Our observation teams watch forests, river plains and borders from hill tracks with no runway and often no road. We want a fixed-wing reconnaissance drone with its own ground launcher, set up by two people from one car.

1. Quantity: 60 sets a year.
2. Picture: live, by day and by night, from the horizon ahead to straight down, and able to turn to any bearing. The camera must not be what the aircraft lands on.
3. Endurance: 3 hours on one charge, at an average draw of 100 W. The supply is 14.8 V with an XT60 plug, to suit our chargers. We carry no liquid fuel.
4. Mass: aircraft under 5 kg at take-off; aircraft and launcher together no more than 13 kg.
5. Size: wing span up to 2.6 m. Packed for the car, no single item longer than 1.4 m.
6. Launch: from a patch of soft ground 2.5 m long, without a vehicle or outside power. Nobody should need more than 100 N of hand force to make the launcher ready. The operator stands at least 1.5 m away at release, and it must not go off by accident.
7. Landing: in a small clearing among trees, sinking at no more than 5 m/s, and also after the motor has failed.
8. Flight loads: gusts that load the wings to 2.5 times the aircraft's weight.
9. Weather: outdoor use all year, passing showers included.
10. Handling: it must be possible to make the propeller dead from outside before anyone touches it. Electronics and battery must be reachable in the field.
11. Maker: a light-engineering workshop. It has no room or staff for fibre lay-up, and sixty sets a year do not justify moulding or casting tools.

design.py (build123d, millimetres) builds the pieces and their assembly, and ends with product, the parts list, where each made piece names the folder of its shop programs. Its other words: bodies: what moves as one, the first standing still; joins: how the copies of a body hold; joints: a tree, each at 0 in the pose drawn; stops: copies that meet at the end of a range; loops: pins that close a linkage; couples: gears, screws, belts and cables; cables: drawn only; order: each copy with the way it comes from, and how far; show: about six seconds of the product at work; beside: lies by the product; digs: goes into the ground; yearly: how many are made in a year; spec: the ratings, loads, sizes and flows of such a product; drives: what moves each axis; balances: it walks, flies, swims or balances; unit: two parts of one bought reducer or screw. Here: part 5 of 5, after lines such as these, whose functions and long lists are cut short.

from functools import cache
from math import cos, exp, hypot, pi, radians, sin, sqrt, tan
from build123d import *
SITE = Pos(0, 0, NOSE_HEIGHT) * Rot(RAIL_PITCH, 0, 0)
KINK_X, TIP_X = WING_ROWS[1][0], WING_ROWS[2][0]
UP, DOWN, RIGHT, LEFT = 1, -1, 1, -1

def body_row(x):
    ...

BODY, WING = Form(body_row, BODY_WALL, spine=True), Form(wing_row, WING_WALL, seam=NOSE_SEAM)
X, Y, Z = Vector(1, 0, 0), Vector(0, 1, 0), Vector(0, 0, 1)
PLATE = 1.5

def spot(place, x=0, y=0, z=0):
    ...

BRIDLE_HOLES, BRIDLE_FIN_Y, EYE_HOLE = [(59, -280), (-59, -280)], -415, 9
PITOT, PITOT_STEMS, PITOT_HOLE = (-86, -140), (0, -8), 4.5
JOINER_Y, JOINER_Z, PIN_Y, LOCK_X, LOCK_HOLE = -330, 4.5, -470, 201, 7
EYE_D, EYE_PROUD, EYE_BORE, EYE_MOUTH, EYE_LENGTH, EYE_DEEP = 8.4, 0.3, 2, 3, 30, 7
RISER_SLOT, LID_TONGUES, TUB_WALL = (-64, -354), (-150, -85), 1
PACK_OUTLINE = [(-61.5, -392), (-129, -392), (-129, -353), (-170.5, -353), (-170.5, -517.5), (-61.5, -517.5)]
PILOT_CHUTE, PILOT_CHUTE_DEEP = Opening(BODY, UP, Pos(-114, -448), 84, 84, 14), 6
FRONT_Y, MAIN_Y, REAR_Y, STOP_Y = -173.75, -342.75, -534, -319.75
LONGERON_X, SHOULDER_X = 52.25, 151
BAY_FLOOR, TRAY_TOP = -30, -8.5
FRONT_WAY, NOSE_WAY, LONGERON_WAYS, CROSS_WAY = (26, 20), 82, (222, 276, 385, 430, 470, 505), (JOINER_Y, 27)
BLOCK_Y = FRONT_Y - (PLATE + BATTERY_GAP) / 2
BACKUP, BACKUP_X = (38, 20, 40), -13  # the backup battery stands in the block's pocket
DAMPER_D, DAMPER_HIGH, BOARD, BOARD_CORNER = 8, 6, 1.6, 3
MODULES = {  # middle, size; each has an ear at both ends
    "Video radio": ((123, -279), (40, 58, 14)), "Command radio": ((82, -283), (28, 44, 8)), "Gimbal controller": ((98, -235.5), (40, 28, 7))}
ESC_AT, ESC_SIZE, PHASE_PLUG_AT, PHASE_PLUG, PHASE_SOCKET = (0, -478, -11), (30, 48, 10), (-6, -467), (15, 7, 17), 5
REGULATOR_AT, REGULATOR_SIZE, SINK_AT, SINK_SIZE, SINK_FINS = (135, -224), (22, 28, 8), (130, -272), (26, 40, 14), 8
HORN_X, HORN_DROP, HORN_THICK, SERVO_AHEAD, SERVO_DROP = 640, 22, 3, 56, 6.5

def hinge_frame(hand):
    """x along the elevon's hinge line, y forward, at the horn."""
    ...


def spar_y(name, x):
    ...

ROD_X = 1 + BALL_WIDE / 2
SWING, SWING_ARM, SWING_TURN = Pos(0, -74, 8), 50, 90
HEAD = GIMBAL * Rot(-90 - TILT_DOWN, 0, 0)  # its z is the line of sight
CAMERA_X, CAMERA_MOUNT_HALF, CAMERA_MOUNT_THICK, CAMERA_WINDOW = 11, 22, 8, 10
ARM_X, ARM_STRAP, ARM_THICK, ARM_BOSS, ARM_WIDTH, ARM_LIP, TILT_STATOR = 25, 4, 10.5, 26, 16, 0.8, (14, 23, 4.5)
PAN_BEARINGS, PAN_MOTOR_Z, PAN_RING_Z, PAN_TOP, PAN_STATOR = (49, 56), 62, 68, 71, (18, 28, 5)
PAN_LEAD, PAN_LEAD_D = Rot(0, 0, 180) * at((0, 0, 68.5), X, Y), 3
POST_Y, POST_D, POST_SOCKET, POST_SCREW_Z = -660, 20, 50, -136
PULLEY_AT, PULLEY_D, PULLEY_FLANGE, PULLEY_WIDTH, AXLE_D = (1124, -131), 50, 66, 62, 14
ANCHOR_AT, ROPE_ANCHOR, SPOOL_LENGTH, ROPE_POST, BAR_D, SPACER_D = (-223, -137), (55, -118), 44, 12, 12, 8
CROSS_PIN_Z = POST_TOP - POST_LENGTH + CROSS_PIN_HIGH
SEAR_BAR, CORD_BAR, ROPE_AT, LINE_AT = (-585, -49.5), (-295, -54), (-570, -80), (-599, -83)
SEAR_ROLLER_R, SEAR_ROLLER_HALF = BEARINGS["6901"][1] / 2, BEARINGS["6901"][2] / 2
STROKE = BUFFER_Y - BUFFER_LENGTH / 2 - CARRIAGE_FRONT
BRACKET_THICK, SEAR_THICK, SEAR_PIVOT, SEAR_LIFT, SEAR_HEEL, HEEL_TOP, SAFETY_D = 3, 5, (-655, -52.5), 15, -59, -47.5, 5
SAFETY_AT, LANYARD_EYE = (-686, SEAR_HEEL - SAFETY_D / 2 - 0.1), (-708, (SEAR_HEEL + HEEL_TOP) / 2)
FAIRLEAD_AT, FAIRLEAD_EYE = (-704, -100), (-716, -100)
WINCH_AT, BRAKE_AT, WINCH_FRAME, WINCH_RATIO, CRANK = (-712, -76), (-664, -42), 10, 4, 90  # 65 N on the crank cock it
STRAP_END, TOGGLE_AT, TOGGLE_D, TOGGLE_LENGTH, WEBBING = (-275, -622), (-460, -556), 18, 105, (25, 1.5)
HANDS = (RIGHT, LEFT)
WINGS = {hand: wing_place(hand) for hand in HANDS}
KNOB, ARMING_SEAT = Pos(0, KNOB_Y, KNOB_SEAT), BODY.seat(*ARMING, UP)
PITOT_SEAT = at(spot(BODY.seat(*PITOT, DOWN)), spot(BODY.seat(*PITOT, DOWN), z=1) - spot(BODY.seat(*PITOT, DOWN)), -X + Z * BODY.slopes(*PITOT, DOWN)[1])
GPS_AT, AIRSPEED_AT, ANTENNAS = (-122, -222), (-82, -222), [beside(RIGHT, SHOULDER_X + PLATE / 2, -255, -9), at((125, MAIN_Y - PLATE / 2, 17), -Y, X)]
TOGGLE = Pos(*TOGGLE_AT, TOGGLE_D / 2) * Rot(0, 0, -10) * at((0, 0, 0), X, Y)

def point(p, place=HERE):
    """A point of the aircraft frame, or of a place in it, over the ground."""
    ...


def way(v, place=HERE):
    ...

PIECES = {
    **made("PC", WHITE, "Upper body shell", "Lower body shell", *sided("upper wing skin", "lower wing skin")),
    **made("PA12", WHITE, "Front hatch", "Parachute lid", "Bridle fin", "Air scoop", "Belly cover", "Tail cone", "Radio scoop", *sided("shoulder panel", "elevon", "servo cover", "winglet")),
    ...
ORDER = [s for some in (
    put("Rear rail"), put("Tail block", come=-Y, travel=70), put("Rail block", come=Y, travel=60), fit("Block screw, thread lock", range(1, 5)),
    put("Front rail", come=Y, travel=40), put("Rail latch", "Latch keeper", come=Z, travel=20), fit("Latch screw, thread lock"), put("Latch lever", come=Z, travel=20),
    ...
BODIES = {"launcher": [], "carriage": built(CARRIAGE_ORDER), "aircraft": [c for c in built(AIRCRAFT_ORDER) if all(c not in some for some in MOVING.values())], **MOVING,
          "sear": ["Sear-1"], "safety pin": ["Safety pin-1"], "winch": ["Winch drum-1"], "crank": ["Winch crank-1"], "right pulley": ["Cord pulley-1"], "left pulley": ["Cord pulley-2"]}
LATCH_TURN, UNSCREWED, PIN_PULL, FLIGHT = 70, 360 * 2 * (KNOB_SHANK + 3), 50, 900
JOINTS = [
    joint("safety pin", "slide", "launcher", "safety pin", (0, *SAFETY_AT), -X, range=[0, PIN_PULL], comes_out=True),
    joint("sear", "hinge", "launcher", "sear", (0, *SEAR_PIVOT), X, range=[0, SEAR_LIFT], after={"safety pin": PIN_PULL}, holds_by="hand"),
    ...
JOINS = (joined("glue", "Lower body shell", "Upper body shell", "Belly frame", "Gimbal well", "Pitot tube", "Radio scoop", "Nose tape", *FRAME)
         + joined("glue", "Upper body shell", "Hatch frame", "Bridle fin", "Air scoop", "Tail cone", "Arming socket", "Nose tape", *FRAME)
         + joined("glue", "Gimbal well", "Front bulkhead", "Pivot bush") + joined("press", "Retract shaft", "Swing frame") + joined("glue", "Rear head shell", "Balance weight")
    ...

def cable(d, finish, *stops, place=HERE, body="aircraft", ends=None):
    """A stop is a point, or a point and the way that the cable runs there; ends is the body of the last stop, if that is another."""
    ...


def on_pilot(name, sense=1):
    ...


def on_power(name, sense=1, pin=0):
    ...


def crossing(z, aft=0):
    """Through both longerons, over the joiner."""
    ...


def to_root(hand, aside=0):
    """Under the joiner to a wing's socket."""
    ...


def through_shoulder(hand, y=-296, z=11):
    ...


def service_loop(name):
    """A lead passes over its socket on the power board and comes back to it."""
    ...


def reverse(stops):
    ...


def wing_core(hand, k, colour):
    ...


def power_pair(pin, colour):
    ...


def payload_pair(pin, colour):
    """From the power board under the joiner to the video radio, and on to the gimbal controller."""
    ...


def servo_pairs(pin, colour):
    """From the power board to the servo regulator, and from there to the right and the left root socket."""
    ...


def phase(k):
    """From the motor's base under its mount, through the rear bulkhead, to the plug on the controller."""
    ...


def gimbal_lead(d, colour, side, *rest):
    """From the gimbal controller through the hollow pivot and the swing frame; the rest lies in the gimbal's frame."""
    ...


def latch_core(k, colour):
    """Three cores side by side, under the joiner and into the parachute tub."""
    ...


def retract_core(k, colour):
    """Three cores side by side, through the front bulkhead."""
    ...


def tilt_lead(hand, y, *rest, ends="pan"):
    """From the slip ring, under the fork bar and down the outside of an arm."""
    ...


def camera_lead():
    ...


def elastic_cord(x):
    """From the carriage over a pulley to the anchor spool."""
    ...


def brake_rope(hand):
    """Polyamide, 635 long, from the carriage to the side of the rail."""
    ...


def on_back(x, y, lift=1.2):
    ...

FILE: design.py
def bridle_leg(k, eye, *stops):
    """Over the back and into the bay, where the rest of its length lies folded; all three are taut with their knot at the apex."""
    x, y, low, r = RISER_SLOT[0] - 1 + 1.4 * k, RISER_SLOT[1] - 1.3 - 0.9 * k, -15, 5
    over = [*stops, on_back(CONFLUENCE[0], y, 2), on_back(x + 6, y, 3.5), on_back(x, y, -2)]
    used = sum((Vector(b) - Vector(a)).length for a, b in zip([eye] + over, over + [(x, y, low)])) + 2 * pi * r
    high, x = low + ((Vector(BRIDLE_APEX) - Vector(eye)).length - used) / 2, BRIDLE_KNOT[0] + 2.5 * k
    fold = [[(x, y, low), -Z], [(x, y - r, low - r), -Y], [(x, y - 2 * r, low), Z], [(x, y - 2 * r, high), Z], [(x, y - 3 * r, high + r), -Y], [(x, y - 4 * r, high), -Z], [BRIDLE_KNOT, -Z]]
    seat = BODY.seat(*eye[:2], UP)
    start = [[tuple(spot(seat, z=z)), spot(seat, z=1) - spot(seat)] for z in (-EYE_DEEP, -1)] if eye[0] else [[eye, -X]]
    return cable(1.5, RED, *start, *over[:-1], [over[-1], -Z], *fold)

def pilot_line():
    """It lies round the pilot chute, and ends on the canopy's crown."""
    x0, x1, y0, y1 = (v + k * 5 for v, k in zip(PILOT_CHUTE.box, (1, -1, 1, -1)))
    ring = [[on_back(x, y, -4), v] for x, y, v in ((x0, y1 - 16, -Y), (x0, y0 + 16, -Y), (x0 + 16, y0, X), (x1 - 16, y0, X), (x1, y0 + 16, Y), (x1, y1 - 16, Y), (x1 - 16, y1, -X), (x0 + 40, y1, -X))]
    return cable(1, RED, [on_back(x0 + 20, y1 - 2, -4), Y * 0.4 - X], *ring, [on_back(x0 + 30, y1, -PILOT_CHUTE_DEEP - 0.3), -X - Z * 0.5], body=["parachute lid"] + 9 * ["aircraft"])


def lanyard():
    """2.2 m long: through the fairlead, then flaked on the ground, so that the operator stands clear."""
    def ground(x, y, v):
        return [tuple(spot(SITE.inverse(), x, y, 1.2)), spot(SITE.inverse(), *v) - spot(SITE.inverse())]
    flakes = [ground(x, y - 50 * k, v) for k, sense in enumerate((1, -1, 1, -1, 1)) for x, y, v in ((-280 + 130 * sense, -720, -X * sense), (-280 - 130 * sense, -720, -X * sense))]
    end = SITE.inverse() * TOGGLE
    return cable(2, "#4a5230 rubber", [(0, LANYARD_EYE[0], SEAR_HEEL), -Z], [(0, *FAIRLEAD_EYE), -Z], (-14, -724, -150), *flakes, ground(-470, -700, Y),
                 [tuple(spot(end, x=-TOGGLE_D / 2)), spot(end, x=1) - spot(end)], body=["sear"] + 14 * ["launcher"])


RED, RED_LEAD, BLACK_LEAD, SIGNAL, CORD_D, CONFLUENCE = "#d8323c rubber", "red rubber", "black rubber", "grey rubber", 9, (-46, -354)
POWER_D, PHASE_D, SERVO_CORES = 4.5, 4, [(-1, BLACK_LEAD), (0, RED_LEAD), (1, SIGNAL)]
BRIDLE_APEX, BRIDLE_KNOT = (0, -350, 300), (-66.5, -376, -17)  # the aircraft hangs under the apex with its wings level, 3 degrees nose up
REGULATOR_TOP = TRAY_TOP + REGULATOR_SIZE[2]
RADIO_TOP, VIDEO_TOP, CONTROLLER_TOP = (TRAY_TOP + MODULES[name][1][2] for name in ("Command radio", "Video radio", "Gimbal controller"))
CONTROLLER_FRONT = MODULES["Gimbal controller"][0][1] + MODULES["Gimbal controller"][1][1] / 2
# Supply rails
#   14.8 V, 46 A peak: battery with its fuse, XT60 plug and socket, AWG 12 leads, power board (shunt, surge diode).
#   14.8 V switched, 44 A peak: two MOSFETs on the power board, on only with the loop key in. Pulling the key cuts the propeller drive.
#   14.8 V payload, 1 A behind a fuse: a pair of leads to the video radio, and on to the gimbal controller.
#   14.8 V servos, 1.3 A peak behind a fuse of its own: to the servo regulator.
#   5 V right and 5 V left, 3 A each, current-limited: servo regulator, AWG 22 pairs to the root sockets; an elevon servo takes 1.5 A at stall.
#   5 V logic, 3 A: step-down converter on the power board. It takes 2.2 A at most: autopilot, sensors, command radio, latch servo (0.8 A) and retract servo (0.5 A).
#   4.8 V backup, 3 A: backup battery with its regulator, to the autopilot's "backup" socket. There it meets the 5 V logic supply behind ideal diodes, and takes over when that fails.
#   3.3 V, 0.3 A: regulator on the autopilot board.
# Drivers and inputs
#   Propeller motor: motor controller, three phase leads and their plug; its throttle comes from the autopilot's "motor" socket.
#   Elevon servos: signal and ground from the "left wing" and "right wing" sockets, through the root plugs. Latch and retract servos: the sockets of these names.
#   Pan motor: gimbal controller, lead through the hollow pivot and the housing. Pan encoder and slip ring: gimbal controller, one cable.
#   Tilt motor, tilt encoder, both cameras and the head's inertial sensor: through the slip ring, down the arms and through the left trunnion.
#   Satellite receiver, airspeed sensor, command radio, gimbal controller: the autopilot's sockets of these names.
CABLES = [
    *power_pair(1, RED_LEAD), *power_pair(-1, BLACK_LEAD), *[phase(k) for k in (-1, 0, 1)],
    cable(3, SIGNAL, *reverse(service_loop("autopilot")), [(-28, MAIN_Y - 4, 23), Y - X * 0.3], [(-LONGERON_X, CROSS_WAY[0] + 1, 22), -X], [(-86, -322, 21), -X + Y * 0.5], on_pilot("power", -1)),
    cable(1.8, SIGNAL, on_pilot("motor"), [(-102, -320, 22), X - Y], [(-LONGERON_X, CROSS_WAY[0] - 3, 25), X], [(-32, MAIN_Y - 2, 28), -Y + X * 0.3], [(-32, BRIDLE_FIN_Y, 21), -Y],
          [(-30, -492, 16), -Y], [(-24, -498, 12), X], [(-18, -492, 9), Y], [(-18, -463, 9), Y], [(-12, -457, ESC_AT[2] + ESC_SIZE[2]), -Z + X * 0.5]),
    cable(1.8, SIGNAL, [tuple(spot(ARMING_SEAT, z=-12)), spot(ARMING_SEAT, z=-1) - spot(ARMING_SEAT)], (-92, -196, 8), [(-66, -232, 14), -Y], [(-64, -312, 27), -Y], [(-LONGERON_X, CROSS_WAY[0] + 4, 28), X - Y * 0.4],
          [(-24, MAIN_Y - 2, 32), -Y + X * 0.3], [(-17, BRIDLE_FIN_Y, 22), -Y], [(-17, -446, 22), -Y], [(-17, -453, 15), -Z], [(-14, -446, 8), Y], [(-12, -440, 2), -Z], on_power("key", -1)),
    cable(2, BLACK_LEAD, [(BACKUP_X - 11, BLOCK_Y, BAY_FLOOR + BACKUP[2]), Z], (-44, -196, 22), (-LONGERON_X, -212, 22), (-70, -238, 22), on_pilot("backup", -1)),
    *[core(k, colour) for core in (latch_core, retract_core) for k, colour in SERVO_CORES],
    cable(2.2, SIGNAL, on_pilot("left wing"), [(-142, -293, 12), -X - Y * 0.3], through_shoulder(LEFT), *to_root(LEFT)),
    cable(2.2, SIGNAL, on_pilot("right wing"), [(-78, -308, 24), -Y + X * 0.3], *crossing(31, 3), (100, -318, 20), (132, -300, 14), through_shoulder(RIGHT), *to_root(RIGHT)),
    *servo_pairs(1, RED_LEAD), *servo_pairs(-1, BLACK_LEAD),
    *[wing_core(hand, *core) for hand in HANDS for core in SERVO_CORES],
    cable(2.2, SIGNAL, on_pilot("radio"), [(-74, -304, 28), -Y + X * 0.2], *crossing(31, -1), (76, -312, 22), [(80, -296, RADIO_TOP), -Z]),
    cable(2.2, SIGNAL, on_pilot("gimbal"), [(-71, -300, 32), -Y + X * 0.1], *crossing(34.5, 1), (74, -304, 28), (84, -264, 18), [(90, -240, CONTROLLER_TOP), -Z]),
    cable(2.4, SIGNAL, on_pilot("satellite"), [(-118, -241, 10), Y], [(-118, -232, TRAY_TOP + 9), -Z]),
    cable(2.2, SIGNAL, on_pilot("airspeed"), [(-91, -239, 11), Y + X * 0.6], [(-84, -228, TRAY_TOP + 8), -Z]),
    *[cable(3, "clear", [tuple(spot(PITOT_SEAT, 0, y, -8)), spot(PITOT_SEAT, z=-1) - spot(PITOT_SEAT)], [(x, FRONT_Y, 2 + y / 2), -Y], [(x, AIRSPEED_AT[1] + 12, TRAY_TOP + 4), -Y])
      for y, x in zip(PITOT_STEMS, (AIRSPEED_AT[0] + 3, AIRSPEED_AT[0] - 3))],
    *payload_pair(1, RED_LEAD), *payload_pair(-1, BLACK_LEAD),
    cable(2.6, SIGNAL, [(113, -258, VIDEO_TOP), Z], [(112, -245, 15), Y - X * 0.2], [(110, -232, CONTROLLER_TOP), -Z]),
    cable(1.4, BLACK_LEAD, [(143, -262, 2), X], [(SHOULDER_X + 1, -260, 2), X], [(SHOULDER_X + 6, -258, -3), -Z], [(SHOULDER_X + PLATE / 2 + 1, -255, -9), -X]),
    cable(1.4, BLACK_LEAD, [(88, -290, RADIO_TOP), Z], (106, -312, 14), [(118, JOINER_Y, 15), -Y], [(121, MAIN_Y, 8), -Y - Z * 0.3], [(124, MAIN_Y - 9, 11.5), Z], [(125, MAIN_Y - PLATE / 2 - 1, 17), Y]),
    gimbal_lead(3, SIGNAL, -1.8, [(-31, -2.6, 72), Z], [(-22, -2.6, 81), X], [(-13, -2.6, PAN_TOP + BOARD), -Z]),
    gimbal_lead(1.6, BLACK_LEAD, 1.8, [tuple(spot(PAN_LEAD, z=24)), X], [tuple(spot(PAN_LEAD, z=14)), X], [tuple(spot(PAN_LEAD, 0, -1, 10)), X - Z * 0.4]),
    tilt_lead(RIGHT, 0, [(ARM_X + 8, 0, TILT_STATOR[1] / 2), -Z]), tilt_lead(LEFT, 0.6, [(-ARM_X - 7, 0.6, TILT_STATOR[1] / 2), -Z]), camera_lead(),
    *[cable(0.8, SIGNAL, [(-CAMERA_WINDOW / 2 - 2, 0, 0), X], stop, place=HEAD, body="head")
      for stop in ([(-2, 0, CAMERA_MOUNT_THICK / 2), Z + X * 0.5], [(3, 0, CAMERA_MOUNT_THICK / 2), Z])],
    cable(0.8, SIGNAL, [(-CAMERA_WINDOW / 2 - 2, 0, 0), X], [(-2, -1.5, -3.5), -Z - Y * 0.6], [(0, -10.5, -5.5), -Y], place=HEAD, body="head"),
    *[elastic_cord(hand * x) for hand in HANDS for x in (34, 44, 54, 64)], *[brake_rope(hand) for hand in HANDS],
    bridle_leg(1, on_back(*BRIDLE_HOLES[0], -1), on_back(58, -286, 3.5), on_back(46, -316), on_back(18, -338, 1.6), on_back(-16, -349, 1.6)),
    bridle_leg(-1, on_back(*BRIDLE_HOLES[1], -1), on_back(-58, -286, 3.5), on_back(-50, -320), on_back(-42, -346)),
    bridle_leg(0, on_back(0, BRIDLE_FIN_Y - 3, 5), on_back(-12, BRIDLE_FIN_Y + 2, 3), on_back(-30, -382), on_back(-38, -362)),
    cable(2, RED, [BRIDLE_KNOT, -Y], [(BRIDLE_KNOT[0], PACK_OUTLINE[0][1], -12), -Y]), pilot_line(), lanyard(),
]


def load(copy, newtons, p, along):
    return {"on": copy, "newtons": newtons, "at": point(p), "way": way(along)}


CORD_PULL, ROPE_PULL, CRADLE_PUSH, BRIDLE_PULL, GUST_LIFT = 760, 1100, 315, 350, 55
LOADS = [load("Cord spool-1", CORD_PULL / 2, (48, *CORD_BAR), Y), load("Cord spool-3", CORD_PULL / 2, (35, *ANCHOR_AT), Y), load("Cord pulley-1", CORD_PULL, (48, *PULLEY_AT), -Y),
         load("Sear-1", CORD_PULL, (0, SEAR_BAR[0] + SEAR_ROLLER_R, SEAR_BAR[1]), Y), load("Rope post-3", ROPE_PULL, (20, *ROPE_ANCHOR), Y),
         load("Right cradle-1", CRADLE_PUSH, (81, body_row(81)[1], 0), -Y), load("Bridle fin-1", BRIDLE_PULL, on_back(0, BRIDLE_FIN_Y - 3, 5), Z),
         load("Tail post-1", CORD_PULL, (0, POST_Y, CROSS_PIN_Z), Y), load("Main spar-1", GUST_LIFT, spot(WINGS[RIGHT], KINK_X, spar_y("main", KINK_X), -4), Z)]

product = {
    "name": "Fixed-wing reconnaissance drone on its launcher",
    "yearly": 60,
    "pieces": PIECES,
    "bodies": BODIES,
    "joins": JOINS,
    "joints": JOINTS,
    "stops": [{"joint": "launch", "at": STROKE, "between": ["Carriage side-1", "Buffer-3"]}, {"joint": "launch", "at": 0, "between": ["Carriage side-1", "Buffer-1"]},
              {"joint": "sear", "at": SEAR_LIFT, "between": ["Sear-1", "Bracket spacer-2"]}, {"joint": "sear", "at": 0, "between": ["Sear-1", "Bracket spacer-4"]},
              {"joint": "take-off", "at": 0, "between": ["Upper body shell-1", "Right cradle-1"]},
              *[{"joint": f"{side} blade", "at": end, "between": [f"Propeller blade-{n}", "Propeller yoke-1"]} for n, side in ((1, "right"), (2, "left")) for end in (0, 90)]],
    "couples": [{"follows": "winch", "drive": "crank", "ratio": 1 / WINCH_RATIO, "between": ["Winch drum-1", "Winch crank-1"], "unit": True}],
    "loops": [{"between": [f"{side} pushrod", f"{side} elevon"], "at": point((-hand * ROD_X, 0, -HORN_DROP), WINGS[hand] * hinge_frame(hand)), "axis": way(X, WINGS[hand] * hinge_frame(hand))}
              for hand, side in ((RIGHT, "right"), (LEFT, "left"))],
    "drives": [
        {"joint": "propeller", "by": ["Motor stator-1", "Motor rotor-1"], "rated": 0.35, "peak": 0.55, "speed": 54000, "brake": False},
        {"joint": "right elevon", "by": ["Elevon servo-1", "Servo arm-1"], "rated": 0.3, "peak": 0.7, "speed": 300, "brake": False},
        {"joint": "left elevon", "by": ["Elevon servo-2", "Servo arm-2"], "rated": 0.3, "peak": 0.7, "speed": 300, "brake": False},
        {"joint": "camera swing", "by": ["Retract servo-1", "Retract shaft-1"], "rated": 0.3, "peak": 0.6, "speed": 60, "brake": True},
        {"joint": "camera pan", "by": ["Pan stator-1", "Pan rotor-1"], "rated": 0.04, "peak": 0.1, "speed": 120, "brake": False},
        {"joint": "camera tilt", "by": ["Tilt stator-1", "Tilt rotor-1"], "rated": 0.03, "peak": 0.07, "speed": 120, "brake": False},
        {"joint": "parachute latch", "by": ["Latch servo-1", "Latch arm-1"], "rated": 0.15, "peak": 0.3, "speed": 400, "brake": False}],
    "balances": True,
    "digs": ["Ground stake-1", "Ground stake-2"],
    "beside": ["Release toggle-1"],
    "cables": CABLES,
    "order": ORDER,
    "show": [{"move": {"right elevon": 20, "left elevon": -20}, "seconds": 0.5},
             {"move": {"right elevon": -7, "left elevon": -7, "safety pin": PIN_PULL}, "seconds": 0.5},
             {"move": {"sear": SEAR_LIFT}, "seconds": 0.3},
             {"move": {"launch": STROKE, "right pulley": -1300, "left pulley": -1300}, "seconds": 0.9},
             {"move": {"take-off": FLIGHT}, "seconds": 0.5},
             {"move": {"right blade": 90, "left blade": 90, "propeller": 360, "camera swing": SWING_TURN}, "seconds": 0.6},
             {"move": {"propeller": 2160, "camera pan": 180, "camera tilt": 45, "right elevon": -20, "left elevon": 20}, "seconds": 1.1, "steady": True},
             {"move": {"propeller": 3600, "camera pan": 360, "camera tilt": -40, "right elevon": -4, "left elevon": -4}, "seconds": 0.9, "steady": True},
             {"move": {"right blade": 0, "left blade": 0, "camera swing": 0, "parachute latch": LATCH_TURN}, "seconds": 0.6},
             {"move": {"parachute lid": 90}, "seconds": 0.5}],
    "spec": {"grams": 12650, "size": [2300, None, None], "volts": 14.8, "watts": 100, "run_hours": 3, "use": "outdoor", "loads": LOADS},
}
